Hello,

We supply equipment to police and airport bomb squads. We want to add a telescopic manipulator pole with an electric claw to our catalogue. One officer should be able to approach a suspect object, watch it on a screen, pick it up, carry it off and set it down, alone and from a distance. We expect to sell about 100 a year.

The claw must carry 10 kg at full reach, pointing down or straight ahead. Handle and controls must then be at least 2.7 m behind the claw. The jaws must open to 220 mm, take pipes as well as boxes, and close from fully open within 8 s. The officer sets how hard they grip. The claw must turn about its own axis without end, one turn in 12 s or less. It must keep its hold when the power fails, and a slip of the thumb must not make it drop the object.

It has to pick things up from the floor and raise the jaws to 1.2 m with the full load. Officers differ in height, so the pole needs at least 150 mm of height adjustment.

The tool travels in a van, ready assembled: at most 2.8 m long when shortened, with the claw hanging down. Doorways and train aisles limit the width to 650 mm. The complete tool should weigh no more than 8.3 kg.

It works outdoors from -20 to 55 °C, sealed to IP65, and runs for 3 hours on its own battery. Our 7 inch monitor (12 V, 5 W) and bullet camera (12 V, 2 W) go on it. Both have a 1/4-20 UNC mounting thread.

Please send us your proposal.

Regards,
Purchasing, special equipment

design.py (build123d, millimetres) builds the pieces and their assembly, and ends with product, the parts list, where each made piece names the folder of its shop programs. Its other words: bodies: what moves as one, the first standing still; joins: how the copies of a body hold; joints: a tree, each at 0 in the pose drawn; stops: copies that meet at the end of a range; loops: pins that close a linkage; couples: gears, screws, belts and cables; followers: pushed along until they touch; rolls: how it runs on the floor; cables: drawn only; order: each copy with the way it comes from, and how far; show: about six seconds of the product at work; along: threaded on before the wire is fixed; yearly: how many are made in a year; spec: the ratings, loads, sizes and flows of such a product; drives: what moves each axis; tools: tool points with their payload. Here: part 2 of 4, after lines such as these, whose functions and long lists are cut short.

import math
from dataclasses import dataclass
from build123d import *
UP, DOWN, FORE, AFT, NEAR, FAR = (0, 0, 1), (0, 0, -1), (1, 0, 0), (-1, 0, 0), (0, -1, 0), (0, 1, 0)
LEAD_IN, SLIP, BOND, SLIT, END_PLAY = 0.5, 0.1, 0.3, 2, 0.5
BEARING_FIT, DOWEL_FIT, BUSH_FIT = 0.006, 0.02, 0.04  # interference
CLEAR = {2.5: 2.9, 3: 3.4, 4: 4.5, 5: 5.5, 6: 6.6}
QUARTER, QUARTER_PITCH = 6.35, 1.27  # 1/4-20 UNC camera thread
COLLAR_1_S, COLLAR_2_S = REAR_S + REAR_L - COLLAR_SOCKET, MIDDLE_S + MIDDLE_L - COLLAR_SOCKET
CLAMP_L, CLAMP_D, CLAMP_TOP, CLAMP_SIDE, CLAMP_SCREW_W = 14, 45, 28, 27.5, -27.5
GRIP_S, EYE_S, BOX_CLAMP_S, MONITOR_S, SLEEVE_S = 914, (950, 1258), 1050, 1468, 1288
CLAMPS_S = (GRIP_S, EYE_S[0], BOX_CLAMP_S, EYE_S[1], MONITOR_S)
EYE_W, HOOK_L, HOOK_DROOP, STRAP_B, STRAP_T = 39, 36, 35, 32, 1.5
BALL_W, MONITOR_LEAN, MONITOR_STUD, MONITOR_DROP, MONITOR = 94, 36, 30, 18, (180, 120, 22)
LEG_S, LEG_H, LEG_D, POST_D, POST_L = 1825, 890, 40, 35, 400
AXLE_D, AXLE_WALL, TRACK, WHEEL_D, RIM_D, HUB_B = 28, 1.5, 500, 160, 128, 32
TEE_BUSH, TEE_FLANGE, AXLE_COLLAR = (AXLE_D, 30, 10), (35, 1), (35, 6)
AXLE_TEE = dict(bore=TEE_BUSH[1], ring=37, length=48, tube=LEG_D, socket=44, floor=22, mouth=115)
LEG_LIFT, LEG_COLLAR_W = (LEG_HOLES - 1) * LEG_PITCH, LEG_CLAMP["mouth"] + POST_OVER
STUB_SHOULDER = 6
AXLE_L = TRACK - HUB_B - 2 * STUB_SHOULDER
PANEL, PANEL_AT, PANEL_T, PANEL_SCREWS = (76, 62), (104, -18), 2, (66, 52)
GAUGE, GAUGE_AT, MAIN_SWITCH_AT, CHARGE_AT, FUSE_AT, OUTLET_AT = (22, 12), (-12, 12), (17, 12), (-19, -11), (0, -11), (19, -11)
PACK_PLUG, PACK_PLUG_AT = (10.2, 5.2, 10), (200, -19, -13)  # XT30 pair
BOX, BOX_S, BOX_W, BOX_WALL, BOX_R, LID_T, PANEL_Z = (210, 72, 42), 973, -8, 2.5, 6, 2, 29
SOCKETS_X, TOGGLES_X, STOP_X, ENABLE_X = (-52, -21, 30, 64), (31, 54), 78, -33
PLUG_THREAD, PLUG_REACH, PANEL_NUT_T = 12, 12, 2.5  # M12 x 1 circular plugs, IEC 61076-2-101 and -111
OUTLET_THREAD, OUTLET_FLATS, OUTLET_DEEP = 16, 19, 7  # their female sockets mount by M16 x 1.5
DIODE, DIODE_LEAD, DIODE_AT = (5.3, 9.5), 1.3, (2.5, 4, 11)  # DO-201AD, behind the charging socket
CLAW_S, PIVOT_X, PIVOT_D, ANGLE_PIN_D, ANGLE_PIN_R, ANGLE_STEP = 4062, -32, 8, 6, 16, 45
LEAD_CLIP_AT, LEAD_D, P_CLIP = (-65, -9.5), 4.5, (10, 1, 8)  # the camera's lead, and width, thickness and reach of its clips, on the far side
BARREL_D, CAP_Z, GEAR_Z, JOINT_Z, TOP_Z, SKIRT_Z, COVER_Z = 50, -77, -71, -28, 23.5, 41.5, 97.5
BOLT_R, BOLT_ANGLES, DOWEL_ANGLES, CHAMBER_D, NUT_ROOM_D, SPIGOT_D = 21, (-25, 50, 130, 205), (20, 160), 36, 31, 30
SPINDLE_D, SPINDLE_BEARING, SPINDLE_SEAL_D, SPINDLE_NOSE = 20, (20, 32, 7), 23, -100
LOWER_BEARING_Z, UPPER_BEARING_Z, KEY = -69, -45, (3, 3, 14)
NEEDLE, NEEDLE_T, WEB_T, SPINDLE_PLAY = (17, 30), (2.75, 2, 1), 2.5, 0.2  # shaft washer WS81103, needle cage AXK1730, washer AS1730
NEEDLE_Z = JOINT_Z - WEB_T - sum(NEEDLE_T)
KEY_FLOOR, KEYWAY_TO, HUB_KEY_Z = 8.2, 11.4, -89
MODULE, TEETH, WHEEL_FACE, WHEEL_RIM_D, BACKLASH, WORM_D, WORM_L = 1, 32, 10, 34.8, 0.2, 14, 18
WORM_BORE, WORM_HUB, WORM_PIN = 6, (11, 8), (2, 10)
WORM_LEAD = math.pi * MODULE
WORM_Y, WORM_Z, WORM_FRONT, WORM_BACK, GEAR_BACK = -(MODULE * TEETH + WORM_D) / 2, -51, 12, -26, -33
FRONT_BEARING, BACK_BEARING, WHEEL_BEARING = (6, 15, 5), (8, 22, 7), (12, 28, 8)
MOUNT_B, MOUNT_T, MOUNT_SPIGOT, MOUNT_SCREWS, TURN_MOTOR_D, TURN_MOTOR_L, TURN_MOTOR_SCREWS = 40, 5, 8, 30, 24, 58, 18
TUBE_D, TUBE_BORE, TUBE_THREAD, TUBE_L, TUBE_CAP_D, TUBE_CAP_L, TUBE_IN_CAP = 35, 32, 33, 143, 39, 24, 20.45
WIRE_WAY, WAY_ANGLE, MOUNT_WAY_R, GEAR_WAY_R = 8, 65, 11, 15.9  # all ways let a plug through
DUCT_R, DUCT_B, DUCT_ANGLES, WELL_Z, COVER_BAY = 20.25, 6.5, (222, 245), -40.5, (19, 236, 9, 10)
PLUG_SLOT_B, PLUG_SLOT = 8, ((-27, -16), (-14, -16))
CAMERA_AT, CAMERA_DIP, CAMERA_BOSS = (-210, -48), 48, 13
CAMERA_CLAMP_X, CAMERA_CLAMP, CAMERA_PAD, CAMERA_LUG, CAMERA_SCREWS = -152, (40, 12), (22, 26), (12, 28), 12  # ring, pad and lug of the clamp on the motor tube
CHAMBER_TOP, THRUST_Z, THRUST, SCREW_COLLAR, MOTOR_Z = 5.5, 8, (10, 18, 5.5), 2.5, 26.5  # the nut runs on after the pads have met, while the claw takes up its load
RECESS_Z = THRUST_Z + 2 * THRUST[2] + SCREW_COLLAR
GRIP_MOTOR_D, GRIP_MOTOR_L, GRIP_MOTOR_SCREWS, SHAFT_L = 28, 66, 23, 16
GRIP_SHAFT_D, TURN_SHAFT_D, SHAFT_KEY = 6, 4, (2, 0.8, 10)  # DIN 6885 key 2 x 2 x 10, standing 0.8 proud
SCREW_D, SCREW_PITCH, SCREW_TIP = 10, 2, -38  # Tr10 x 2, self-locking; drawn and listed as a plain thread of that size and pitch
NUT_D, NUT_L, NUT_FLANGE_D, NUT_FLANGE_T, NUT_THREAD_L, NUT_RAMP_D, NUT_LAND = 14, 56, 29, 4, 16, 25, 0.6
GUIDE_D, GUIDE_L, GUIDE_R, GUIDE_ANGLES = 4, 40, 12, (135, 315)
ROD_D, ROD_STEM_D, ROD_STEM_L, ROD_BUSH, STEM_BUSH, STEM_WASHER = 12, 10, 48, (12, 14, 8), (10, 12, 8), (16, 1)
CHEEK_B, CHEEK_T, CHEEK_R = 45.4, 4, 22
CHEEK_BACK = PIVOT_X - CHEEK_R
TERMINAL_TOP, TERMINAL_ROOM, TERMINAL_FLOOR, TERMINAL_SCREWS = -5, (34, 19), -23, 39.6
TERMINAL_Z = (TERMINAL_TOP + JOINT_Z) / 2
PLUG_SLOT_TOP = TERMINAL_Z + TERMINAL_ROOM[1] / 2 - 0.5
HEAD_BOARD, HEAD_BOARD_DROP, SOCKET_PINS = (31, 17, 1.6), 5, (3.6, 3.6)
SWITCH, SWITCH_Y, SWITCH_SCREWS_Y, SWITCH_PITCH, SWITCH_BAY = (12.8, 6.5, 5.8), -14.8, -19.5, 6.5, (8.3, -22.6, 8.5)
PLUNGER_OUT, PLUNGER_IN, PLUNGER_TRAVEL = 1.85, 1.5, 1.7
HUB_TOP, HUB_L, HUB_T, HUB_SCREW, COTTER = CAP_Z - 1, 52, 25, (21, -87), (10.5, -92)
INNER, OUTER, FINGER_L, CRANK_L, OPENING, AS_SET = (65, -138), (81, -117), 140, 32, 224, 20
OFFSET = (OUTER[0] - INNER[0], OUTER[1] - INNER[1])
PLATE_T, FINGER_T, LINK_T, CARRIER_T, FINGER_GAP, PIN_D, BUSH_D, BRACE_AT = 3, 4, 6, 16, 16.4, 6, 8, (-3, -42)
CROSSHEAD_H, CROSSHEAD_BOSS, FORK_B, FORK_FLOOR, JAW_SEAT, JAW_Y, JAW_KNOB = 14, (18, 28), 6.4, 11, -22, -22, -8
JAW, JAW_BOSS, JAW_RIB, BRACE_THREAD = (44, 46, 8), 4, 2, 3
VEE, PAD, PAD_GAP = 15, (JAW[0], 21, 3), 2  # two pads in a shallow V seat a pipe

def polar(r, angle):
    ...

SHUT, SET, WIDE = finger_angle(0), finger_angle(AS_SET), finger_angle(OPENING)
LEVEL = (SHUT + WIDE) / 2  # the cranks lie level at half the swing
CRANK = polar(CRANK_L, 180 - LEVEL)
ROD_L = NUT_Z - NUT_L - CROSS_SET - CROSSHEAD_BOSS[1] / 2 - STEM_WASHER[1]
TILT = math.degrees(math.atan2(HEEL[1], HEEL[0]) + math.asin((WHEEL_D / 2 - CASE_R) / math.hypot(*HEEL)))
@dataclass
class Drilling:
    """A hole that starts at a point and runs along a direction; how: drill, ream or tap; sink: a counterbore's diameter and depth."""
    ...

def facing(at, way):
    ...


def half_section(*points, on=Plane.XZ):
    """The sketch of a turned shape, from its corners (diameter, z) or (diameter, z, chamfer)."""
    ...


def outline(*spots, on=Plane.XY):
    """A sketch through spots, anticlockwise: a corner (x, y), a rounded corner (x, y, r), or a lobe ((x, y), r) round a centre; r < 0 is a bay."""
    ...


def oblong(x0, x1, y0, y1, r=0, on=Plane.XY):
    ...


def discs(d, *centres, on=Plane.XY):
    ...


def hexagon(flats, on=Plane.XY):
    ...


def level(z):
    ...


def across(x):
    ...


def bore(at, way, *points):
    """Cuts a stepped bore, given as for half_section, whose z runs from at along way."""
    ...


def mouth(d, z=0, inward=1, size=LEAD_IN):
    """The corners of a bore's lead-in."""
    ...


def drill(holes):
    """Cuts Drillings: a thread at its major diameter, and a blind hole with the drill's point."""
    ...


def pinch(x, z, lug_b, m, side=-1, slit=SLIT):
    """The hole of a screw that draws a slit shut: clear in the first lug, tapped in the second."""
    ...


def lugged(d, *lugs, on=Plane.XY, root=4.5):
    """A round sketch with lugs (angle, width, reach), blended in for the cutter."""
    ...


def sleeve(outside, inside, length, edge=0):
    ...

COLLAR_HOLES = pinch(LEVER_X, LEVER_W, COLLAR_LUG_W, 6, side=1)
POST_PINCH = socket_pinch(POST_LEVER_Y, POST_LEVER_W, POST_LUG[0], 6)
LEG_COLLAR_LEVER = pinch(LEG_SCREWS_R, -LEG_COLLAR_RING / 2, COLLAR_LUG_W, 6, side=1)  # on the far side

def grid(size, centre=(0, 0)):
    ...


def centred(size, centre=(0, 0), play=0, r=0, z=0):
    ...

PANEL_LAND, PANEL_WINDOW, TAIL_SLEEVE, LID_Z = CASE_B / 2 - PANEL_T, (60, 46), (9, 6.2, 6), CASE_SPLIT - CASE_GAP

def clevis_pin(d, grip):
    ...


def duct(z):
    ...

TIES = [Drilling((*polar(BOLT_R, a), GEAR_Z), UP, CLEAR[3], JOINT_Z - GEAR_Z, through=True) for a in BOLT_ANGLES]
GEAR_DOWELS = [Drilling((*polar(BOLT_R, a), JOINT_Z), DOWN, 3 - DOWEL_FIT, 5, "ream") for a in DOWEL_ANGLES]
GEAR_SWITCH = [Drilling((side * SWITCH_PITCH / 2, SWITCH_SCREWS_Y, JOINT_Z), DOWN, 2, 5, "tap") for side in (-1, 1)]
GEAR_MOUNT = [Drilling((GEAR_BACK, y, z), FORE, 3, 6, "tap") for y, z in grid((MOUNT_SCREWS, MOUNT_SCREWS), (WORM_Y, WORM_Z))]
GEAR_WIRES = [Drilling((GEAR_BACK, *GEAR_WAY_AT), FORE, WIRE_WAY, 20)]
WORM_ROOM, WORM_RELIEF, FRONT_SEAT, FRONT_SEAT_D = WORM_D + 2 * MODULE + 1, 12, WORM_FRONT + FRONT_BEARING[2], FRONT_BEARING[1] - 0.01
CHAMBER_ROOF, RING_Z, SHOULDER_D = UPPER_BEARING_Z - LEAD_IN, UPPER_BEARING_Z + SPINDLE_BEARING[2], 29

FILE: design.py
# The spindle's bores, from below: wheel, upper ball bearing (free to float), needle bearing, web
GEAR_BORES = ((CHAMBER_D, CHAMBER_ROOF), (SPINDLE_BEARING[1], RING_Z + 1), (NEEDLE[1] + 0.2, JOINT_Z - WEB_T), (NEEDLE[0] + 1, JOINT_Z))


def make_gear_housing():
    pad, back = MOUNT_B / 2, GEAR_BACK
    _, seat, needle, web = GEAR_BORES
    with BuildPart() as part:
        extrude(outline(((0, 0), BARREL_D / 2), (-25.5, WORM_Y + pad + 1, 5.5), (back, WORM_Y + pad + 1, 1.5), (back, WORM_Y - pad, 1.5), (back + 11, WORM_Y - pad, 1.5), (back + 17, WORM_Y - 12, 6), (21, WORM_Y - 12, 6), on=level(GEAR_Z)), JOINT_Z - GEAR_Z)
        bore((0, 0, 0), UP, (0, GEAR_Z), *mouth(CHAMBER_D, GEAR_Z), (CHAMBER_D, CHAMBER_ROOF), *mouth(seat[0], CHAMBER_ROOF), seat, *mouth(needle[0], seat[1]), needle, (web[0], needle[1]), web, (0, JOINT_Z))
        bore((0, WORM_Y, WORM_Z), FORE, (0, back), *mouth(BACK_BEARING[1], back), (BACK_BEARING[1], WORM_BACK + SLIP / 2), (WORM_ROOM, WORM_BACK + SLIP / 2), (WORM_ROOM, WORM_FRONT), (FRONT_SEAT_D, WORM_FRONT),
             (FRONT_SEAT_D, FRONT_SEAT), (WORM_RELIEF, FRONT_SEAT), (WORM_RELIEF, FRONT_SEAT + 1), (0, FRONT_SEAT + 1))
        extrude(duct(WELL_Z), JOINT_Z - WELL_Z, mode=Mode.SUBTRACT)
        drill(TIES + GEAR_DOWELS + GEAR_SWITCH + GEAR_MOUNT + GEAR_WIRES)
    return part.part


CAP_HOLES = [Drilling((*polar(BOLT_R, a), CAP_Z), UP, CLEAR[3], GEAR_Z - CAP_Z, through=True, sink=(6, 3.2)) for a in BOLT_ANGLES]
CAP_SEAL_Z, SEAL_CORD, SEAL_GROOVE = CAP_Z + 3.5, 1.5, (2.4, 2)


def seal_groove(shaft, bore_d, z):
    """Corners of the groove for a 1.5 mm O-ring in a bore, from the top down."""
    return (bore_d, z + SEAL_GROOVE[1] / 2), (shaft + SEAL_GROOVE[0], z + SEAL_GROOVE[1] / 2), (shaft + SEAL_GROOVE[0], z - SEAL_GROOVE[1] / 2), (bore_d, z - SEAL_GROOVE[1] / 2)


def make_bearing_cap():
    seat, top, neck = LOWER_BEARING_Z - SPINDLE_PLAY, LOWER_BEARING_Z + SPINDLE_BEARING[2], SPINDLE_SEAL_D + 0.3
    with BuildPart() as part:
        revolve(half_section((neck, CAP_Z, 0.3), (BARREL_D, CAP_Z, LEAD_IN), (BARREL_D, GEAR_Z), (CHAMBER_D - 0.03, GEAR_Z), (CHAMBER_D - 0.03, top, LEAD_IN), (SPINDLE_BEARING[1], top, LEAD_IN),
                             (SPINDLE_BEARING[1], seat), (SHOULDER_D, seat), (SHOULDER_D, seat - 1), (neck, seat - 1, 0.3), *seal_groove(SPINDLE_SEAL_D, neck, CAP_SEAL_Z)), Axis.Z)
        drill(CAP_HOLES)
    return part.part


SPINDLE_STEP, ROD_SEAL_Z = -83.5, -87
NOTCH_R, NOTCH_B, NOTCH_FLOOR = 2.5, 5.2, COTTER[0] - 2.55  # rounded like the thumb screw, which so bears on 16 mm2 and not on the rim
WHEEL_KEY_Z = (LOWER_BEARING_Z + SPINDLE_BEARING[2] + UPPER_BEARING_Z) / 2
KEYS = ((0, WHEEL_KEY_Z), (270, HUB_KEY_Z))  # seats for the DIN 6885 keys of worm wheel and claw hub
RING_GROOVE = (19.2, 0.7)  # for a light spiral retaining ring of 20 x 0.6


def make_spindle():
    """Its top shoulder takes the grip's reaction to the needle bearing; the bush in its nose guides the pull rod."""
    top, step, neck, seat, pilot = JOINT_Z - WEB_T - 0.3, SPINDLE_STEP, ROD_D + 0.5, SPINDLE_D + BEARING_FIT, NEEDLE[0] - 0.05
    with BuildPart() as part:
        revolve(half_section((ROD_BUSH[1], SPINDLE_NOSE, 0.3), (SPINDLE_D - 0.05, SPINDLE_NOSE, LEAD_IN), (SPINDLE_D - 0.05, HUB_TOP), (SPINDLE_SEAL_D, HUB_TOP, LEAD_IN), (SPINDLE_SEAL_D, LOWER_BEARING_Z), (seat, LOWER_BEARING_Z),
                             (seat, RING_Z), (RING_GROOVE[0], RING_Z), (RING_GROOVE[0], RING_Z + RING_GROOVE[1]), (seat, RING_Z + RING_GROOVE[1]), (seat, NEEDLE_Z, 0.3), (pilot, NEEDLE_Z), (pilot, top, 0.3),
                             (NUT_D, top, LEAD_IN), (NUT_D, step), (neck, step), *seal_groove(ROD_D, neck, ROD_SEAL_Z), (neck, SPINDLE_NOSE + ROD_BUSH[2]), (ROD_BUSH[1], SPINDLE_NOSE + ROD_BUSH[2])), Axis.Z)
        for angle, z in KEYS:
            with BuildSketch(Plane((*polar(KEY_FLOOR, angle), z), UP, (*polar(1, angle), 0))):
                SlotOverall(KEY[2], KEY[0])
            extrude(amount=KEY[1], mode=Mode.SUBTRACT)
        extrude(oblong(NOTCH_FLOOR, SPINDLE_D, COTTER[1] - NOTCH_B / 2, COTTER[1] + NOTCH_B / 2, NOTCH_R, on=across(0)), SPINDLE_D, both=True, mode=Mode.SUBTRACT)
    return part.part


WORM_HUB_Z, WORM_PIN_Z, WORM_END = -WORM_L / 2 - WORM_HUB[1], -(WORM_L + WORM_HUB[1]) / 2, GEAR_BACK - 1.8
WORM_BORE_L, WORM_GROOVE = 13.5, (7.6, 0.9)  # groove for a DIN 471 ring
WORM_SET_SCREW = [Drilling((WORM_HUB[0] / 2, 0, WORM_BACK + 2.2), AFT, 3, 4.5, "tap", True)]
WORM_PIN_HOLE = [Drilling((WORM_BORE / 2, 0, WORM_PIN_Z), AFT, WORM_PIN[0] + 0.02, WORM_BORE, "ream", True)]


def shaft_seat(d, start, end):
    """Corners of the reamed hole for a motor's shaft, from the drill's point to the mouth."""
    inward = math.copysign(1, end - start)
    return (0, end + inward * (0.6 + 0.3 * (d - 0.2))), (d - 0.2, end + inward * 0.6), (d - 0.2, end), (d, end), (d, start, 0.3)


def make_worm_shaft():
    """The rear bearing, pressed on and under a ring, takes the worm's thrust both ways; the front journal slides in its bearing."""
    seat, journal, (groove, width) = BACK_BEARING[0] + BEARING_FIT, WORM_BORE - 0.02, WORM_GROOVE
    with BuildPart() as part:
        revolve(half_section((seat, WORM_END, 0.3), (seat, GEAR_BACK - width), (groove, GEAR_BACK - width), (groove, GEAR_BACK), (seat, GEAR_BACK), (seat, WORM_BACK), (WORM_HUB[0], WORM_BACK), (WORM_HUB[0], WORM_HUB_Z),
                             (journal, WORM_HUB_Z), (journal, FRONT_SEAT, LEAD_IN), (0, FRONT_SEAT), *shaft_seat(TURN_SHAFT_D, WORM_END, WORM_END + WORM_BORE_L)), Axis.Z)
        drill(WORM_SET_SCREW + WORM_PIN_HOLE)
    return part.part


MOUNT_HOLES = [Drilling((*p, 0), DOWN, CLEAR[3], MOUNT_T, through=True) for p in grid((MOUNT_SCREWS, MOUNT_SCREWS))]
MOUNT_MOTOR = [Drilling((0, side * TURN_MOTOR_SCREWS / 2, 0), DOWN, CLEAR[2.5], MOUNT_T, through=True, sink=(5, 2.7)) for side in (-1, 1)]
MOUNT_WAY_AT, MOUNT_BLANK_D, MOUNT_RELIEF = polar(MOUNT_WAY_R, WAY_ANGLE + 90), 54, (16, 1.3)


def mount_blank():
    end, seat = -MOUNT_T - MOUNT_SPIGOT, TURN_MOTOR_D + 0.4
    return half_section((10.1, 0), (MOUNT_BLANK_D, 0), (MOUNT_BLANK_D, -MOUNT_T), (31.6, -MOUNT_T), (31.6, -MOUNT_T - 2), (TUBE_THREAD, -MOUNT_T - 2), (TUBE_THREAD, end, 0.7), (seat, end, LEAD_IN), (seat, -MOUNT_T), (10.1, -MOUNT_T))


def make_motor_mount():
    """Carries the rotation motor and its tube, and holds the worm's rear bearing in."""
    with BuildPart() as part:
        revolve(mount_blank(), Axis.Z)
        extrude(centred((MOUNT_B, MOUNT_B), r=4), -MOUNT_T - MOUNT_SPIGOT, mode=Mode.INTERSECT)
        bore((0, 0, 0), DOWN, (0, 0), (MOUNT_RELIEF[0], 0), MOUNT_RELIEF, (0, MOUNT_RELIEF[1]))
        extrude(discs(WIRE_WAY, MOUNT_WAY_AT), -MOUNT_T - MOUNT_SPIGOT, mode=Mode.SUBTRACT)
        drill(MOUNT_HOLES + MOUNT_MOTOR)
    return part.part


def make_motor_tube():
    with BuildPart() as part:
        revolve(half_section((TUBE_THREAD, 0), (TUBE_D, 0), (TUBE_D, -TUBE_L, LEAD_IN), (TUBE_BORE, -TUBE_L), (TUBE_BORE, -MOUNT_SPIGOT - 2), (TUBE_THREAD, -MOUNT_SPIGOT - 2)), Axis.Z)
    return part.part


TUBE_CAP_DEEP = TUBE_CAP_L - 2


def make_motor_tube_cap():
    """Screwed hand-tight onto its O-ring."""
    with BuildPart() as part:
        revolve(half_section((TUBE_D, 0), (TUBE_CAP_D, 0, LEAD_IN), (TUBE_CAP_D, -TUBE_CAP_L, 1), (0, -TUBE_CAP_L), (0, -TUBE_CAP_DEEP), (TUBE_D + 0.4, -TUBE_CAP_DEEP), (TUBE_D + 0.4, 3 - TUBE_CAP_DEEP), (TUBE_D, 3 - TUBE_CAP_DEEP)), Axis.Z)
    return part.part


CAMERA_PINCH = pinch(0, CAMERA_LUG[1] - 3.5, CAMERA_LUG[0], 3)
CAMERA_PAD_HOLES = [Drilling((0, CAMERA_PAD[1], side * CAMERA_SCREWS / 2), NEAR, 4, 11, "tap", True) for side in (-1, 1)]
CAMERA_EYE = (CAMERA_AT[0] - CAMERA_CLAMP_X, CAMERA_AT[1] - WORM_Z)


def make_camera_clamp():
    """Sits on the motor tube, so that the camera swings with the drive and sees the jaws at all three angles of the claw."""
    d, length = CAMERA_CLAMP
    with BuildPart() as part:
        extrude(lugged(d, (0, *CAMERA_PAD), (90, *CAMERA_LUG), on=across(-length / 2)), length)
        bore((-length / 2, 0, 0), FORE, (0, 0), *mouth(TUBE_D + SLIP), *mouth(TUBE_D + SLIP, length, -1)[::-1], (0, length))
        extrude(oblong(-SLIT / 2, SLIT / 2, 0, d, on=across(0)), length, both=True, mode=Mode.SUBTRACT)
        drill(CAMERA_PINCH + CAMERA_PAD_HOLES)
    return part.part


def make_camera_bracket():  # on the far side
    low, high = ((0, h.at[2]) for h in CAMERA_PAD_HOLES)
    with BuildPart() as part:
        extrude(outline((low, 6), (high, 6), (CAMERA_EYE, 10)), LID_T)
        extrude(discs(CLEAR[4], low, high), LID_T, mode=Mode.SUBTRACT)
        extrude(discs(6.8, CAMERA_EYE), LID_T, mode=Mode.SUBTRACT)
    return part.part


SCREW_TIES = [Drilling((*polar(BOLT_R, a), JOINT_Z), UP, 3, 10, "tap") for a in BOLT_ANGLES]
SCREW_DOWELS = [Drilling((*polar(BOLT_R, a), JOINT_Z), UP, 3.02, 5.5, "ream") for a in DOWEL_ANGLES]
SCREW_GUIDES = [Drilling((*polar(GUIDE_R, a), CHAMBER_TOP), UP, GUIDE_D - DOWEL_FIT, JOINT_Z + 0.5 + GUIDE_L - CHAMBER_TOP, "ream") for a in GUIDE_ANGLES]
SCREW_TOP = [Drilling((*polar(BOLT_R, a), TOP_Z), DOWN, 2.5, 7, "tap") for a in BOLT_ANGLES]
TERMINAL_HOLES = [Drilling((CHEEK_BACK, side * TERMINAL_SCREWS / 2, TERMINAL_Z), FORE, 2.5, 7, "tap") for side in (-1, 1)]
CHEEK_HOLES = [Drilling((PIVOT_X, -CHEEK_B / 2, 0), FAR, PIVOT_D, CHEEK_B, "ream", True)]
CHEEK_HOLES += [Drilling((PIVOT_X + x, -CHEEK_B / 2, z), FAR, ANGLE_PIN_D + SLIP, CHEEK_B, "ream", True) for x, z in (polar(ANGLE_PIN_R, 180 - k * ANGLE_STEP) for k in range(3))]


def make_screw_housing():
    """The upper half of the barrel, with the two cheeks on which the drive swings and the terminal box between them."""
    y, back = CHEEK_B / 2, CHEEK_BACK
    with BuildPart() as part:
        extrude(discs(BARREL_D, on=level(JOINT_Z)), TOP_Z - JOINT_Z)
        extrude(outline((0, -y), (0, y), (back, y), (back, y - CHEEK_T), (-BARREL_D / 2, y - CHEEK_T, 6), (-BARREL_D / 2, CHEEK_T - y, 6), (back, CHEEK_T - y), (back, -y), on=level(JOINT_Z)), TOP_Z - JOINT_Z)
        extrude(oblong(back, 0, -y, y, on=level(JOINT_Z)), TERMINAL_TOP - JOINT_Z)
        extrude(outline(((PIVOT_X, TOP_Z - CHEEK_R), CHEEK_R), (back, JOINT_Z), (BARREL_D, JOINT_Z), (BARREL_D, TOP_Z), on=Plane.XZ), BARREL_D, both=True, mode=Mode.INTERSECT)
        bore((0, 0, 0), UP, (0, JOINT_Z), (NUT_ROOM_D, JOINT_Z), (NUT_ROOM_D, CHAMBER_TOP), (SCREW_D + 1, CHAMBER_TOP), (SCREW_D + 1, THRUST_Z), (THRUST[1] + SLIP, THRUST_Z), *mouth(THRUST[1] + SLIP, RECESS_Z, -1)[::-1],
             (SPIGOT_D, RECESS_Z), *mouth(SPIGOT_D, TOP_Z, -1)[::-1], (0, TOP_Z))
        extrude(oblong(-SWITCH_BAY[0], SWITCH_BAY[0], SWITCH_BAY[1], 0, 3.2, on=level(JOINT_Z)), SWITCH_BAY[2], mode=Mode.SUBTRACT)
        extrude(duct(JOINT_Z), TOP_Z - JOINT_Z, mode=Mode.SUBTRACT)
        extrude(oblong(*(c + side * s / 2 for c, s in zip((0, TERMINAL_Z), TERMINAL_ROOM) for side in (-1, 1)), 4.5, on=across(back)), TERMINAL_FLOOR - back, mode=Mode.SUBTRACT)
        with BuildSketch(level(JOINT_Z)):
            SlotCenterPoint((Vector(PLUG_SLOT[0]) + Vector(PLUG_SLOT[1])) / 2, PLUG_SLOT[1], PLUG_SLOT_B)
        extrude(amount=PLUG_SLOT_TOP - JOINT_Z, mode=Mode.SUBTRACT)
        drill(SCREW_TIES + SCREW_DOWELS + SCREW_GUIDES + SCREW_TOP + TERMINAL_HOLES + CHEEK_HOLES)
    return part.part


def make_terminal_lid():
    """Carries the drive's socket, and on that the head board."""
    with BuildPart() as part:
        extrude(centred((CHEEK_B, TERMINAL_TOP - JOINT_Z), r=1), LID_T)
        extrude(discs(PLUG_THREAD + 0.3), LID_T, mode=Mode.SUBTRACT)
        extrude(discs(CLEAR[2.5], *((h.at[1], 0) for h in TERMINAL_HOLES)), LID_T, mode=Mode.SUBTRACT)
    return part.part


def make_head_board():
    with BuildPart() as part:
        extrude(centred(HEAD_BOARD, r=3), HEAD_BOARD[2])
        extrude(discs(1.3, *grid(SOCKET_PINS)), HEAD_BOARD[2], mode=Mode.SUBTRACT)
    return part.part


SPIGOT_Z, PILOT = RECESS_Z + SLIP, (GRIP_MOTOR_D + 0.4, TUBE_BORE - SLIP, 2)
FLANGE_HOLES = [Drilling((*polar(BOLT_R, a), TOP_Z), UP, CLEAR[2.5], MOTOR_Z - TOP_Z, through=True) for a in BOLT_ANGLES]
FLANGE_MOTOR = [Drilling((*polar(GRIP_MOTOR_SCREWS / 2, a), SPIGOT_Z), UP, CLEAR[2.5], MOTOR_Z - SPIGOT_Z, through=True, sink=(5, 1.7)) for a in (15, 105, 195, 285)]


def make_motor_flange():
    """Carries the grip motor and the upper thrust bearing, and centres the cover."""
    with BuildPart() as part:
        revolve(half_section((14.1, SPIGOT_Z), (SPIGOT_D - 0.05, SPIGOT_Z, LEAD_IN), (SPIGOT_D - 0.05, TOP_Z), (BARREL_D, TOP_Z), (BARREL_D, MOTOR_Z), (PILOT[1], MOTOR_Z), (PILOT[1], MOTOR_Z + PILOT[2], LEAD_IN),
                             (PILOT[0], MOTOR_Z + PILOT[2], 0.3), (PILOT[0], MOTOR_Z), (14.1, MOTOR_Z, 0.3)), Axis.Z)
        extrude(duct(TOP_Z), MOTOR_Z - TOP_Z, mode=Mode.SUBTRACT)
        drill(FLANGE_HOLES + FLANGE_MOTOR)
    return part.part


COVER_HOLES = [Drilling((*polar(BOLT_R, a), SKIRT_Z), DOWN, CLEAR[2.5], SKIRT_Z - MOTOR_Z, through=True, sink=(5, 8)) for a in BOLT_ANGLES]


def make_motor_cover():
    """Slides straight over the motor and its wires, which cross to the duct in a bay of the skirt."""
    r, angle, d, deep = COVER_BAY
    with BuildPart() as part:
        revolve(half_section((TUBE_BORE, MOTOR_Z, LEAD_IN), (BARREL_D, MOTOR_Z), (BARREL_D, SKIRT_Z - 3), (BARREL_D - 2, SKIRT_Z), (TUBE_D, SKIRT_Z), (TUBE_D, COVER_Z, 1), (0, COVER_Z), (0, COVER_Z - 1.5), (TUBE_BORE, COVER_Z - 1.5)), Axis.Z)
        extrude(discs(d, polar(r, angle), on=level(MOTOR_Z)), deep, mode=Mode.SUBTRACT)
        drill(COVER_HOLES)
    return part.part


COLLAR_Z, SCREW_COLLAR_D, SCREW_RELIEF_Z, SCREW_END = THRUST_Z + THRUST[2], 17, CHAMBER_TOP - 3, RECESS_Z - 0.5
SHAFT_FLOOR, SCREW_KEYWAY = MOTOR_Z - SHAFT_L - 1.5, (SHAFT_KEY[0] + 0.02, GRIP_SHAFT_D / 2 + 1, MOTOR_Z - SHAFT_L)


def make_lead_screw():
    """Its collar lies between two thrust bearings. The motor's keyed shaft slides in it, and so takes torque but no thrust."""
    journal, (width, to, end) = SCREW_D - 0.02, SCREW_KEYWAY
    with BuildPart() as part:
        revolve(half_section((0, SCREW_TIP), (SCREW_D, SCREW_TIP, 1.2), (SCREW_D, SCREW_RELIEF_Z), (7.4, SCREW_RELIEF_Z), (7.4, CHAMBER_TOP), (journal, CHAMBER_TOP), (journal, COLLAR_Z), (SCREW_COLLAR_D, COLLAR_Z),
                             (SCREW_COLLAR_D, COLLAR_Z + SCREW_COLLAR), (journal, COLLAR_Z + SCREW_COLLAR), (journal, SCREW_END, 0.3), *shaft_seat(GRIP_SHAFT_D, SCREW_END, SHAFT_FLOOR)[::-1]), Axis.Z)
        extrude(oblong(0, to, -width / 2, width / 2, on=level(end)), SCREW_END - end, mode=Mode.SUBTRACT)
    return part.part


ROD_THREAD, ROD_PITCH, ROD_THREAD_L, ROD_COLLAR = 12, 1, 12, (13.5, 2)
NUT_BORE, NUT_SOCKET_Z = ROD_THREAD - ROD_PITCH, ROD_THREAD_L + 2 - NUT_L


def make_lead_nut():
    """Slides in the spindle; the notches in its flange run on two dowels, and its 30 degree ramp presses the limit switch. The bore behind its short thread lets the tap run right through."""
    with BuildPart() as part:
        revolve(half_section((SCREW_D, 0), (NUT_FLANGE_D, 0, 0.3), (NUT_FLANGE_D, -NUT_LAND), (NUT_RAMP_D, -NUT_FLANGE_T), (NUT_D - SLIP, -NUT_FLANGE_T), (NUT_D - SLIP, -NUT_L, 0.3),
                             (ROD_THREAD, -NUT_L), (ROD_THREAD, NUT_SOCKET_Z), (NUT_BORE, NUT_SOCKET_Z), (NUT_BORE, -NUT_THREAD_L), (SCREW_D, -NUT_THREAD_L)), Axis.Z)
        with BuildSketch():
            for angle in GUIDE_ANGLES:
                SlotCenterPoint(polar(GUIDE_R + 2.8, angle), polar(GUIDE_R - 0.2, angle), GUIDE_D + SLIP)
        extrude(amount=-NUT_FLANGE_T, mode=Mode.SUBTRACT)
    return part.part


ROD_END, ROD_PLAIN = -ROD_L - ROD_STEM_L, -ROD_L - STEM_WASHER[1] - CROSSHEAD_BOSS[1] - 3


def make_pull_rod():
    """From quenched and tempered bar: 10 kg on one jaw bends the stem with 180 MPa. Screwed into the lead nut with thread lock; the crosshead turns on the stem, and the lock nut is set to leave it just free."""
    body, (collar, high) = ROD_D - 0.04, ROD_COLLAR
    with BuildPart() as part:
        revolve(half_section((0, ROD_THREAD_L), (ROD_THREAD, ROD_THREAD_L, 0.7), (ROD_THREAD, 2), (10.5, 2), (10.5, 0), (collar, 0), (collar, -high, 0.3), (body, -high), (body, -ROD_L, 0.3),
                             (ROD_STEM_D, -ROD_L), (ROD_STEM_D, ROD_END, 1), (0, ROD_END)), Axis.Z)
    return part.part


# ---------------------------------------------------------------- claw

HUB_SCREWS = [Drilling((side * HUB_SCREW[0], HUB_SCREW[1], HUB_T / 2), DOWN, 4, HUB_T, "tap", True) for side in (-1, 1)]
HUB_COTTER = [Drilling((*COTTER, HUB_T / 2), DOWN, 5.2, HUB_T / 2 + 6), Drilling((*COTTER, HUB_T / 2), DOWN, 5, HUB_T, "tap", True)]


def make_claw_hub():
    """A key takes the torque; the plain shank of the thumb screw, in the spindle's notch, only keeps the hub on."""
    with BuildPart() as part:
        extrude(outline((-HUB_L / 2, SPINDLE_NOSE, 6), (HUB_L / 2, SPINDLE_NOSE, 6), (HUB_L / 2, HUB_TOP, 3), (-HUB_L / 2, HUB_TOP, 3)), HUB_T / 2, both=True)
        bore((0, HUB_TOP, 0), NEAR, (0, 0), *mouth(SPINDLE_D), (SPINDLE_D, HUB_TOP - SPINDLE_NOSE), (0, HUB_TOP - SPINDLE_NOSE))
        extrude(oblong(-KEYWAY_TO, 0, SPINDLE_NOSE, HUB_TOP), KEY[0] / 2, both=True, mode=Mode.SUBTRACT)
        drill(HUB_SCREWS + HUB_COTTER)
    return part.part


def pivots(d, thickness, *centres):
    return [Drilling((*p, thickness), DOWN, d, thickness, "ream", True) for p in centres]


def both_sides(*points):
    return [(side * x, y) for x, y in points for side in (1, -1)]


PLATE_PIVOTS = pivots(PIN_D, PLATE_T, *both_sides(INNER, OUTER))


def make_claw_plate():
    (outer, outer_left), (inner, inner_left) = both_sides(OUTER), both_sides(INNER)
    with BuildPart() as part:
        extrude(outline((25, HUB_TOP, 10), (-25, HUB_TOP, 10), (outer_left, 8), (inner_left, 8), ((0, -166), -62), (inner, 8), (outer, 8)), PLATE_T)
        extrude(discs(10, *both_sides((33, -98), (48, -108), (63, -119))), PLATE_T, mode=Mode.SUBTRACT)
        extrude(discs(CLEAR[4], *both_sides(HUB_SCREW)), PLATE_T, mode=Mode.SUBTRACT)
        extrude(discs(CLEAR[5], *both_sides(COTTER)), PLATE_T, mode=Mode.SUBTRACT)
        drill(PLATE_PIVOTS)
    return part.part


FINGER_PIVOTS = pivots(BUSH_D, FINGER_T, (0, 0)) + pivots(PIN_D, FINGER_T, CRANK, (0, -FINGER_L))


def make_finger_plate():
    """A bell crank about its origin: the crank toward the rod, the finger downward."""
    with BuildPart() as part:
        extrude(outline(((0, 0), 8.5), (CRANK, 7), (-20, -16, 40), (-10, -42, 70), (-2, -88, 200), ((0, -FINGER_L), 7), (13, -105, 120), (11, -55, 200)), FINGER_T)
        extrude(outline((-15, -7, 1.5), (-2.5, -37, 1.5), (3.5, -12, 2)), FINGER_T, mode=Mode.SUBTRACT)
        extrude(discs(CLEAR[3], BRACE_AT), FINGER_T, mode=Mode.SUBTRACT)
        drill(FINGER_PIVOTS)
    return part.part


LINK_PIVOTS = pivots(BUSH_D, LINK_T, (0, 0), (0, -FINGER_L))


def make_finger_link():
    """Keeps the jaw parallel; it bows outward round the finger's pivot."""
    with BuildPart() as part:
        extrude(outline(((0, 0), 8), (10, -28, 22), (-3, -66, 70), (-5, -105, 150), ((0, -FINGER_L), 8), (6, -105, 150), (8, -68, 60), (23, -27, 30)), LINK_T)
        drill(LINK_PIVOTS)
    return part.part


def make_finger_brace():
    return sleeve(8, BRACE_THREAD, FINGER_GAP)


SPACER_L = (HUB_T - LINK_T) / 2 - 0.3


def make_link_spacer():
    return sleeve(10, PIN_D + 0.2, SPACER_L, 0.3)


def make_base_pin():
    return clevis_pin(PIN_D, HUB_T + 2 * PLATE_T)


def make_finger_pin():
    return clevis_pin(PIN_D, FINGER_GAP + 2 * FINGER_T)


SLOT_IN, SLOT_OUT = INNER[0] - CRANK_L - 0.4, INNER[0] + polar(CRANK_L, 180 + SHUT - LEVEL)[0] + 0.8
CROSSHEAD_HOLES = [Drilling((0, CROSSHEAD_BOSS[1] / 2, 0), NEAR, STEM_BUSH[1], CROSSHEAD_BOSS[1], "ream", True)]

def make_crosshead():
    """The two bushes in its long boss take the couple when one finger carries more than the other."""
    x, y, arm = CROSSHEAD_BOSS[0] / 2, CROSSHEAD_BOSS[1] / 2, CROSSHEAD_H / 2
    with BuildPart() as part:
        with BuildSketch():
            add(outline(((SLOT_OUT, 0), arm), (x, arm, 4.5), (x, y, 1), (-x, y, 1), (-x, arm, 4.5), ((-SLOT_OUT, 0), arm), (-x, -arm, 4.5), (-x, -y, 1), (x, -y, 1), (x, -arm, 4.5)))
            with Locations(*both_sides(((SLOT_IN + SLOT_OUT) / 2, 0))):
                SlotCenterToCenter(SLOT_OUT - SLOT_IN, BUSH_D + SLIP, mode=Mode.SUBTRACT)
        extrude(amount=CARRIER_T / 2, both=True)
        drill(CROSSHEAD_HOLES)
    return part.part


CARRIER_PIVOTS = [Drilling((*p, CARRIER_T / 2), DOWN, d, CARRIER_T, "ream", True) for p, d in (((0, 0), BUSH_D), (OFFSET, PIN_D - DOWEL_FIT))]
CARRIER_SCREW = [Drilling((JAW_SEAT, JAW_Y, 0), FORE, CLEAR[5], JAW_KNOB - JAW_SEAT, through=True)]


def make_jaw_carrier():
    with BuildPart() as part:
        extrude(outline((JAW_SEAT, -33, 1), (JAW_KNOB, -33, 3), (JAW_KNOB, -12, 4.5), ((0, 0), 8), (OFFSET, 7), (-8, 7, 10), (JAW_SEAT, -9, 3)), CARRIER_T / 2, both=True)
        extrude(oblong(-30, 30, FORK_FLOOR, 40), FORK_B / 2, both=True, mode=Mode.SUBTRACT)
        drill(CARRIER_PIVOTS + CARRIER_SCREW)
    return part.part


JAW_HOLES = [Drilling((0, 0, 0), DOWN, 5, JAW[2] + 1, "tap", True)]


def make_jaw():
    """Its two ribs straddle the carrier, so that one thumb screw holds it."""
    y = JAW[1] / 2
    lip = -JAW[2] - y * math.tan(math.radians(VEE))
    with BuildPart() as part:
        extrude(outline((-y, -JAW_BOSS, 2), (-y, lip, 0.5), (0, -JAW[2], 6.5), (y, lip, 0.5), (y, -JAW_BOSS, 2), on=Plane.YZ), JAW[0] / 2, both=True)
        extrude(centred((CARRIER_T + 6, 30), r=2, z=-JAW_BOSS), JAW_BOSS + JAW_RIB)
        extrude(centred((CARRIER_T + SLIP, JAW[1])), JAW_RIB, mode=Mode.SUBTRACT)
        drill(JAW_HOLES)
    return part.part


def make_jaw_pad():
    with BuildPart() as part:
        extrude(centred(PAD, r=2), PAD[2])
    return part.part


# ---------------------------------------------------------------- bought parts


def turned(*points):
    with BuildPart() as part:
        revolve(half_section(*points), Axis.Z)
    return part.part


def cap_screw(m, length):
    head = {2: 3.8, 2.5: 4.5, 3: 5.5, 4: 7, 5: 8.5, 6: 10}[m]
    with BuildPart() as part:
        revolve(half_section((0, -length), (m, -length, 0.12 * m), (m, 0), (head, 0), (head, m, 0.1 * m), (0, m)), Axis.Z)
        extrude(hexagon(0.78 * m, level(m)), -0.55 * m, mode=Mode.SUBTRACT)
    return part.part


def button_screw(m, length):
    head, high = 1.9 * m, 0.55 * m
    with BuildPart() as part:
        revolve(half_section((0, -length), (m, -length, 0.12 * m), (m, 0), (head, 0), (head, 0.15 * high), (0.75 * head, 0.65 * high), (0.42 * head, high), (0, high)), Axis.Z)
        extrude(hexagon(0.6 * m, level(high)), -0.6 * high, mode=Mode.SUBTRACT)
    return part.part


def tapping_screw(length):
    return turned((0, -length), (0.6, -length), (2.9, 2.3 - length), (2.9, 0), (5.5, 0), (5.5, 2.4, 1), (0, 2.4))


def set_screw(m, length):
    return turned((0, -length), (m, -length, 0.12 * m), (m, 0), (0, 0))


def thumb_screw(m, length, head, neck):
    with BuildPart() as part:
        revolve(half_section((0, -length), (m, -length, 0.6), (m, 0), (2 * m, 0), (2 * m, neck), (head, neck), (head, neck + 5, LEAD_IN), (0, neck + 5)), Axis.Z)
        extrude(discs(1.2, *(polar(head / 2 + 0.2, 20 * k) for k in range(18)), on=level(neck)), 5, mode=Mode.SUBTRACT)
    return part.part


def nut(m, flats, high, collar=0):
    with BuildPart() as part:
        extrude(hexagon(flats), high)
        revolve(half_section((m, 0), (flats, 0), (1.16 * flats, 0.13 * high), (1.16 * flats, 0.87 * high), (flats, high), (m, high)), Axis.Z, mode=Mode.INTERSECT)
        if collar:
            revolve(half_section((m, high), (0.93 * flats, high), (0.93 * flats, high + collar, 1), (m, high + collar)), Axis.Z)
    return part.part


def dowel(d, length):
    return turned((0, 0), (d, 0, 0.1 * d), (d, length, 0.1 * d), (0, length))


def open_ring(inside, outside, thickness, gap):
    with BuildPart() as part:
        with BuildSketch():
            Circle(outside / 2)
            Circle(inside / 2, mode=Mode.SUBTRACT)
            Rectangle(outside, gap, align=(Align.MIN, Align.CENTER), mode=Mode.SUBTRACT)
        extrude(amount=thickness)
    return part.part


def o_ring(inside, cord=SEAL_CORD):
    with BuildPart() as part:
        Torus((inside + cord) / 2, cord / 2)
    return part.part


def bearing_ring(size, inner):
    inside, outside, width = size
    split = inside + 0.32 * (outside - inside)
    return sleeve(split, inside, width) if inner else sleeve(outside, split + 0.1, width)


def thrust_ring(size, on_shaft):
    inside, outside, high = size
    if on_shaft:
        return sleeve(outside - 0.4, inside, 1.5)
    return turned((inside + 1.5, 1.5), (outside - 1.5, 1.5), (outside - 1.5, high - 1.5), (outside, high - 1.5), (outside, high), (inside + 0.3, high), (inside + 0.3, high - 1.5), (inside + 1.5, high - 1.5))


def make_tee_bush():
    (inside, outside, length), (flange, thickness) = TEE_BUSH, TEE_FLANGE
    return turned((inside + SLIP, thickness), (flange, thickness), (flange, 0), (outside + BUSH_FIT, 0), (outside + BUSH_FIT, thickness - length, 0.3), (inside + SLIP, thickness - length))


def pressed_bush(inside, outside, length, play=0.02):
    """As bought: pressing it in closes its bore by the interference."""
    return sleeve(outside + BUSH_FIT, inside + BUSH_FIT + play, length)


def make_needle_bearing():
    """The cage with its needles, and the thin washer above it."""
    (inside, outside), (washer, cage, _) = NEEDLE, NEEDLE_T
    return turned((inside + 0.1, washer), (outside - 0.3, washer), (outside - 0.3, washer + cage), (outside, washer + cage), (outside, sum(NEEDLE_T)), (inside + 0.1, sum(NEEDLE_T)))


def tooth_space(z):
    """The space between two teeth of the worm wheel in the plane at z, which cuts the worm as a rack with uneven flanks."""
    pitch, worm, slope, rise = MODULE * TEETH / 2, WORM_D / 2, math.tan(math.radians(20)), WORM_LEAD / math.tau
    reach = math.hypot(worm, z)
    root, tip = pitch + worm - math.sqrt((worm + 1.25 * MODULE) ** 2 - z**2), WHEEL_RIM_D / 2 + 0.1

    def flank(r, side):
        half = WORM_LEAD / 4 + BACKLASH / 2 - (reach - worm) * slope + side * rise * math.atan2(z, worm)
        at_pitch = math.atan(slope * worm / reach + side * rise * z / reach**2)
        at_r = math.acos(min(pitch * math.cos(at_pitch) / r, 1))
        return polar(r, side * math.degrees(half / pitch + math.tan(at_r) - at_r - math.tan(at_pitch) + at_pitch))

    with BuildSketch(level(z)) as sketch:
        with BuildLine():
            for side in (-1, 1):
                ThreePointArc(*(flank(r, side) for r in (root, (root + tip) / 2, tip)))
            for r in (root, tip):
                Line(flank(r, -1), flank(r, 1))
        make_face()
    return sketch.sketch


def make_worm_wheel():
    """Its throat wraps the worm, so that the teeth bear along lines: 140 MPa at the rated torque, 270 at the peak."""
    face, low, high, bore_d = WHEEL_FACE / 2, LOWER_BEARING_Z + SPINDLE_BEARING[2] - WORM_Z, UPPER_BEARING_Z - WORM_Z, SPINDLE_D + 0.04
    space = loft([tooth_space(k * (face + SLIP) / 2) for k in range(-2, 3)])
    with BuildPart() as part:
        revolve(half_section((bore_d, low, 0.3), (24, low), (24, low + 0.5), (26, low + 0.5), (26, -face), (WHEEL_RIM_D, -face), (WHEEL_RIM_D, face), (24, face), (24, high), (bore_d, high, 0.3)), Axis.Z)
        Torus(-WORM_Y, WORM_D / 2 - MODULE, mode=Mode.SUBTRACT)
        with PolarLocations(0, TEETH, 180 / TEETH):
            add(space, mode=Mode.SUBTRACT)
        extrude(oblong(0, KEYWAY_TO, -KEY[0] / 2, KEY[0] / 2), 2 * WHEEL_FACE, both=True, mode=Mode.SUBTRACT)
    return part.part


def make_worm():
    tip, root, over, slope = WORM_D + 2 * MODULE, WORM_D / 2 - 1.25 * MODULE, WORM_D / 2 + 1.2 * MODULE, math.tan(math.radians(20))
    narrow, wide = (WORM_LEAD / 4 + (r - WORM_D / 2) * slope for r in (root, over))
    turn = Solid.sweep(outline((root, -narrow), (over, -wide), (over, wide), (root, narrow), on=Plane.XZ).face(), Edge.make_helix(WORM_LEAD, WORM_LEAD, WORM_D / 2), is_frenet=True)
    with BuildPart() as part:
        revolve(half_section((WORM_BORE, WORM_HUB_Z, 0.3), (WORM_HUB[0], WORM_HUB_Z), (WORM_HUB[0], -WORM_L / 2), (tip, -WORM_L / 2), (tip, WORM_L / 2, 1.5), (WORM_BORE, WORM_L / 2)), Axis.Z)
        for k in range(-4, 4):
            with Locations((0, 0, (k - 0.25) * WORM_LEAD)):
                add(turn, mode=Mode.SUBTRACT)
        extrude(discs(WORM_PIN[0] - DOWEL_FIT, (0, WORM_PIN_Z), on=across(0)), WORM_HUB[0], both=True, mode=Mode.SUBTRACT)
    return part.part


def make_key():
    with BuildPart() as part:
        with BuildSketch(across(0)):
            SlotOverall(KEY[2], KEY[0], rotation=90)
        extrude(amount=KEY[1])
    return part.part


def gearmotor(d, length, pilot, shaft, screws):
    """The case stands on its face at z = 0; its two solder tags are at the far end."""
    with BuildPart() as part:
        revolve(half_section((shaft, -2), (pilot, -2, 0.3), (pilot, 0), (d, 0, 0.3), (d, length / 2), (d - 0.4, length / 2), (d - 0.4, length, 0.8), (8, length), (8, length + 2), (0, length + 2), (0, 4), (shaft, 4)), Axis.Z)
        extrude(discs(2.5, *screws), 6.5, mode=Mode.SUBTRACT)
        for side in (-1, 1):
            extrude(centred((0.5, 2.8), (side * d / 3, 0), z=length), 2.5)
    return part.part


def motor_shaft(d, key=()):
    """With its key, or else with a flat."""
    with BuildPart() as part:
        revolve(half_section((0, -SHAFT_L), (d - 0.02, -SHAFT_L, 0.3), (d - 0.02, 4), (0, 4)), Axis.Z)
        if key:
            with BuildSketch(Plane((0, 0, 1 + key[2] / 2 - SHAFT_L), UP, FORE)):
                SlotOverall(key[2], key[0])
            extrude(amount=d / 2 + key[1])
        else:
            extrude(oblong(d / 2 - 0.5, d, -d, d, on=level(-4)), -SHAFT_L, mode=Mode.SUBTRACT)
    return part.part


GRIP_MOTOR_HOLES, TURN_MOTOR_HOLES = [h.at[:2] for h in FLANGE_MOTOR], [h.at[:2] for h in MOUNT_MOTOR]


def make_limit_switch():
    """Lies on z = 0 with its plunger toward +y and its leads toward -x."""
    with BuildPart() as part:
        extrude(oblong(-SWITCH[0] / 2, SWITCH[0] / 2, -SWITCH[1], 0, 0.5), SWITCH[2])
        extrude(discs(2.1, *((side * SWITCH_PITCH / 2, SWITCH_SCREWS_Y - SWITCH_Y) for side in (-1, 1))), SWITCH[2], mode=Mode.SUBTRACT)
        bore((0, 0, SWITCH[2] / 2), NEAR, (0, 0), (2.06, 0), (2.06, PLUNGER_IN + PLUNGER_TRAVEL), (0, PLUNGER_IN + PLUNGER_TRAVEL))
    return part.part


def make_switch_plunger():
    with BuildPart() as part:
        revolve(outline((0, -PLUNGER_IN), (1, -PLUNGER_IN), (1, PLUNGER_OUT, 0.9), (0, PLUNGER_OUT), on=Plane.XZ), Axis.Z)
    return part.part


def lock_pin(d, grip):
    """A ball-lock pin with a push button in its knob; the knob bears at z = 0."""
    return turned((0, -grip - 7), (d - 0.04, -grip - 7, 1), (d - 0.04, 0), (d + 5, 0), (d + 5, 3), (d + 2, 5), (d + 2, 11), (d + 12, 14), (d + 12, 18, 1), (d, 18), (d, 21, LEAD_IN), (0, 21))


def make_lock_lever():
    with BuildPart() as part:
        revolve(half_section((0, -20), (6, -20, 0.7), (6, 0), (11, 0), (11, 6), (14, 6), (14, 25, 1.5), (0, 25)), Axis.Z)
        extrude(outline(((0, 0), 5), ((63, 0), 3), on=level(17)), 7)
    return part.part


def make_hand_grip():
    return turned((0, -7), (6, -7, 0.7), (6, 0), (13, 0), (15, 14), (21, 40), (23, 65), (23, 90), (20, 107, 4), (0, 107))


def make_eye_bolt():
    with BuildPart() as part:
        revolve(half_section((0, -7), (6, -7, 0.7), (6, 0), (13, 0), (11, 3), (0, 3)), Axis.Z)
        with Locations((0, 0, EYE_W - CLAMP_TOP)):
            Torus(8.25, 2.25, rotation=(0, 90, 0))
    return part.part


def make_strap_link():
    with BuildPart() as part:
        path = outline(((6, 0), 6), (HOOK_L, -15, 4), (HOOK_L, 15, 4)).wire()
        sweep(discs(3, on=Plane(path @ 0, z_dir=path % 0)), path)
    return part.part


HOOK_WAY = (0, *polar(1, -HOOK_DROOP))
HOOK_AT = Vector(0, 0, EYE_W) + Vector(HOOK_WAY) * 4.45
STRAP_BAR = HOOK_AT + Vector(HOOK_WAY) * HOOK_L
STRAP_END = STRAP_BAR + Vector(0, 0, -2)
# The strap as it hangs: s, y, w, width, twist
STRAP_PATH = [(EYE_S[0], STRAP_END.Y, STRAP_END.Z, 17, 0), (940, 33, -10, 22, 0), (906, 32, -72, STRAP_B, 0), (872, 28, -143, STRAP_B, 5), (842, 24, -212, STRAP_B, 20), (832, 20, -262, STRAP_B, 75),
              (848, 16, -314, STRAP_B, 50), (884, 12, -368, STRAP_B, 85), (918, 12, -391, STRAP_B, 75), (968, 12, -391, STRAP_B, 50), (1020, 14, -370, STRAP_B, 80), (1074, 18, -316, STRAP_B, 85),
              (1133, 22, -212, STRAP_B, 58), (1197, 30, -92, STRAP_B, 15), (1243, 33, -12, 22, 5), (EYE_S[1], STRAP_END.Y, STRAP_END.Z, 17, 0)]
STRAP_SLIDER = 13  # the spot at which its length adjuster sits


def make_strap():
    spots = [Vector(s - EYE_S[0], y, w) for s, y, w, *_ in STRAP_PATH]
    ways = [Vector(DOWN)] + [(b - a).normalized() for a, b in zip(spots, spots[2:])] + [Vector(UP)]
    places = [Location(Plane(spot, Vector(FAR).cross(way), way)) * Rot(0, 0, twist) for spot, way, (*_, twist) in zip(spots, ways, STRAP_PATH)]
    sections = [centred((width, STRAP_T)).face().moved(place) for place, (*_, width, _) in zip(places, STRAP_PATH)]
    with BuildPart() as part:
        loft(sections)
        for s in EYE_S:  # sewn loops round the links
            with Locations(facing(STRAP_BAR + Vector(s - EYE_S[0] - 9, 0, 0), FORE)):
                add(sleeve(3 + 2 * STRAP_T, 3, 18))
        with Locations(places[STRAP_SLIDER]):
            Box(STRAP_B + 8, 5, 22)
            with Locations(*((0, y, z) for y in (-2.5, 2.5) for z in (-5, 5))):
                Box(STRAP_B, 2, 5, mode=Mode.SUBTRACT)
    return part.part


SCREEN_WAY = Vector(-polar(1, MONITOR_LEAN)[0], 0, polar(1, MONITOR_LEAN)[1])
BALL = Vector(0, 0, BALL_W - CLAMP_TOP)


def make_monitor_arm():
    with BuildPart() as part:
        revolve(half_section((0, -7), (6, -7, 0.7), (6, 0), (14, 0), (14, 12, 1), (6, 12), (6, BALL.Z), (0, BALL.Z)), Axis.Z)
        with Locations(BALL):
            Sphere(8)
        with Locations(facing(BALL, SCREEN_WAY)):
            add(turned((0, 3), (12, 3), (12, MONITOR_STUD - 5), (24, MONITOR_STUD - 5), (24, MONITOR_STUD), (QUARTER, MONITOR_STUD), (QUARTER, MONITOR_STUD + 6), (0, MONITOR_STUD + 6)))
    return part.part


SCREEN = (156, 90)


def make_monitor():
    with BuildPart() as part:
        extrude(centred(MONITOR, (0, -MONITOR_DROP), r=9), MONITOR[2])
        fillet(part.faces().sort_by(Axis.Z)[0].edges(), 7)
        fillet(part.faces().sort_by(Axis.Z)[-1].edges(), 2)
        extrude(centred(SCREEN, (0, 4 - MONITOR_DROP), z=MONITOR[2]), -2, mode=Mode.SUBTRACT)
        extrude(discs(6, *((20 * k, -51 - MONITOR_DROP) for k in range(-2, 3)), on=level(MONITOR[2])), 1)
        extrude(discs(QUARTER), 8, mode=Mode.SUBTRACT)
    return part.part


def block(size, r=0):
    with BuildPart() as part:
        extrude(centred(size, r=r), size[2])
    return part.part


def make_camera():
    with BuildPart() as part:
        revolve(half_section((0, -20), (22, -20, 2), (22, 14), (24, 14), (24, 22, 1), (18, 22), (18, 19), (0, 19)), Axis.Z)
        extrude(discs(12, on=Plane.XZ), -CAMERA_BOSS)
        extrude(discs(6, (0, -13), on=across(0)), 15)
        bore((0, CAMERA_BOSS, 0), NEAR, (0, 0), (QUARTER, 0), (QUARTER, 7), (0, 7))
    return part.part


def make_lead_clip():
    """A P-clip: its tab lies on z = 0 round the screw, and its loop runs along x."""
    width, thick, reach = P_CLIP
    loop = (reach, LEAD_D / 2 + thick)
    with BuildPart() as part:
        extrude(oblong(-width / 2, width / 2, -width / 2, reach + 1), thick)
        extrude(discs(LEAD_D + 2 * thick, loop, on=across(0)), width / 2, both=True)
        extrude(discs(LEAD_D + SLIP, loop, on=across(0)), width / 2, both=True, mode=Mode.SUBTRACT)
        extrude(discs(CLEAR[4]), thick, mode=Mode.SUBTRACT)
    return part.part


def make_outlet():
    """The female socket, whose contacts lie sunk in its insert. Goes in from behind the panel, whose back is at z = 0."""
    floor = PLUG_REACH - OUTLET_DEEP - 1
    return turned((0, -7), (8, -7), (8, -2), (OUTLET_FLATS, -2), (OUTLET_FLATS, 0), (OUTLET_THREAD, 0), (OUTLET_THREAD, PLUG_REACH, LEAD_IN), (PLUG_THREAD, PLUG_REACH), (PLUG_THREAD, floor), (0, floor))


def make_charge_diode():
    """Lies along y; the anode's lead is bent up to the socket's tag."""
    (d, length), (_, lead, deep) = DIODE, DIODE_AT
    with BuildPart() as part:
        extrude(discs(d, on=Plane.XZ.offset(-lead)), -length)
        extrude(discs(DIODE_LEAD, on=Plane.XZ.offset(1)), -length - lead - 4)
        extrude(discs(DIODE_LEAD - SLIP), deep - 7)
    return part.part


def panel_socket(back_d, back_l, pins=()):
    """The male socket. Goes in from behind the panel, whose back is at z = 0."""
    with BuildPart() as part:
        revolve(half_section((0, -back_l), (back_d, -back_l), (back_d, -2), (15, -2), (15, 0), (PLUG_THREAD, 0), (PLUG_THREAD, PLUG_REACH, LEAD_IN), (0, PLUG_REACH)), Axis.Z)
        if pins:
            extrude(discs(1, *pins, on=level(-back_l)), -3)
    return part.part


def pack_plug(tongue):
    """One half of the XT30 pair, which meet at z = 0: the socket stands above, and the plug's tongue enters it from below."""
    with BuildPart() as part:
        extrude(centred(PACK_PLUG, r=1), PACK_PLUG[2] * (-0.8 if tongue else 1))
        extrude(centred(PACK_PLUG, play=-0.8 + tongue * DOWEL_FIT / 2, r=0.6), 5, mode=Mode.ADD if tongue else Mode.SUBTRACT)
    return part.part


def coupling(top, male):
    """Corners of a plug's coupling, which meets the socket's mouth at z = 0: a screw round the pins, or a nut round the sunk contacts."""
    if male:
        return (0, -OUTLET_DEEP), (PLUG_THREAD, -OUTLET_DEEP, LEAD_IN), (PLUG_THREAD, 0), (15, 0, LEAD_IN), (15, top, LEAD_IN)
    return (0, 0), (PLUG_THREAD, 0), (PLUG_THREAD, -6), (15, -6, LEAD_IN), (15, top, LEAD_IN)


def make_plug(male=False):
    return turned(*coupling(5, male), (12, 5), (12, 18), (8, 21), (7, 28), (0, 28))


def make_angle_plug(male=False):
    with BuildPart() as part:
        revolve(half_section(*coupling(4, male), (13, 4), (13, 17, 2), (0, 17)), Axis.Z)
        extrude(discs(9, (0, 11), on=across(0)), 22)
    return part.part


def make_dust_cap():
    return turned(*coupling(3, True), (5, 3), (5, 6), (0, 6))


def make_toggle():
    """Goes in from behind the panel, whose back is at z = 0."""
    with BuildPart() as part:
        revolve(half_section((0, 0), (6, 0), (6, 7), (2.6, 7), (3, 15, 1), (0, 15)), Axis.Z)
        extrude(centred((13, 8)), -10)
        for x in (-4.7, 0, 4.7):
            extrude(centred((0.8, 2), (x, 0), z=-10), -4)
    return part.part


def make_toggle_boot():
    """The rib under its nut is squeezed against the panel."""
    with BuildPart() as part:
        extrude(hexagon(10), 4)
        revolve(half_section((7, 0), (7, -0.5), (9.5, -0.5), (9.5, 0)), Axis.Z)
        revolve(half_section((0, 4), (9.5, 4), (8, 7), (5.5, 9), (5.5, 15.5, 1.5), (0, 15.5)), Axis.Z)
        bore((0, 0, 0), UP, (0, 0), (6, 0), (6, 5.5), (3.4, 5.5), (3.4, 13.5), (0, 13.5))
    return part.part


def panel_unit(thread, deep, *head):
    """A button or fuse holder that goes in from the front; its head, given as for half_section, bears at z = 0."""
    return turned((0, -deep), (thread - 1.5, -deep), (thread - 1.5, -9), (thread, -9), (thread, 0), *head, (0, head[-1][1]))


def make_gauge():
    with BuildPart() as part:
        extrude(centred(GAUGE, play=1.5, r=1.5), 1.5)
        extrude(centred(GAUGE, r=1), -12)
        extrude(centred(GAUGE, play=-1, z=1.5), -0.5, mode=Mode.SUBTRACT)
    return part.part


# ---------------------------------------------------------------- places

ALONG, SIDE, OVER = Rot(0, 90, 0), Rot(90, 0, 0), Rot(180, 0, 0)
POLE = Pos(0, 0, WHEEL_D / 2) * Rot(0, -TILT, 0) * Pos(-LEG_S, 0, LEG_H)
LEG = POLE * Pos(LEG_S, 0, 0)
LEG_COLLAR, AXLE = LEG * Pos(0, 0, -LEG_COLLAR_W), LEG * Pos(0, 0, -LEG_H)
TEE = AXLE * Rot(0, 0, 90) * OVER
TEE_ENDS = [AXLE * facing((0, side * AXLE_TEE["length"] / 2, 0), (0, side, 0)) for side in (-1, 1)]
STUBS = [AXLE * facing((0, side * AXLE_L / 2, 0), (0, side, 0)) for side in (-1, 1)]
WHEELS = [stub * Pos(0, 0, STUB_SHOULDER + HUB_B / 2) for stub in STUBS]
WHEEL_BEARINGS = [wheel * Pos(0, 0, z) for wheel in WHEELS for z in (-HUB_B / 2, HUB_B / 2 - WHEEL_BEARING[2])]
CLAMPS = [POLE * Pos(s, 0, 0) for s in CLAMPS_S]
COLLARS = [POLE * Pos(s, 0, 0) for s in (COLLAR_1_S, COLLAR_2_S)]
LEVERS = [collar * Location(Plane(COLLAR_HOLES[0].at, (polar(1, angle)[0], 0, polar(1, angle)[1]), FAR)) for collar, angle in zip(COLLARS, (205, 173))]
LEG_LEVERS = [LEG_COLLAR * Location(Plane(LEG_COLLAR_LEVER[0].at, DOWN, FAR)), LEG * Location(Plane(POST_PINCH[0].at, (0, *polar(1, -20)), AFT))]
ARM = POLE * Pos(MONITOR_S, 0, CLAMP_TOP)
SCREEN_BACK = ARM * Location(Plane(BALL + SCREEN_WAY * MONITOR_STUD, NEAR, SCREEN_WAY))
CASE = POLE * SIDE
PANEL_BACK = CASE * Pos(*PANEL_AT, PANEL_LAND)
PANEL_FACE = PANEL_BACK * Pos(0, 0, PANEL_T)
CONTROL = POLE * Pos(BOX_S, -CLAMP_SIDE, BOX_W) * SIDE
BOX_SOCKETS = [CONTROL * Pos(x, BOX_WALL - BOX[1] / 2, PANEL_Z) * SIDE for x in SOCKETS_X]
BOX_TOP = CONTROL * Pos(0, BOX[1] / 2, PANEL_Z) * Rot(-90, 0, 0)
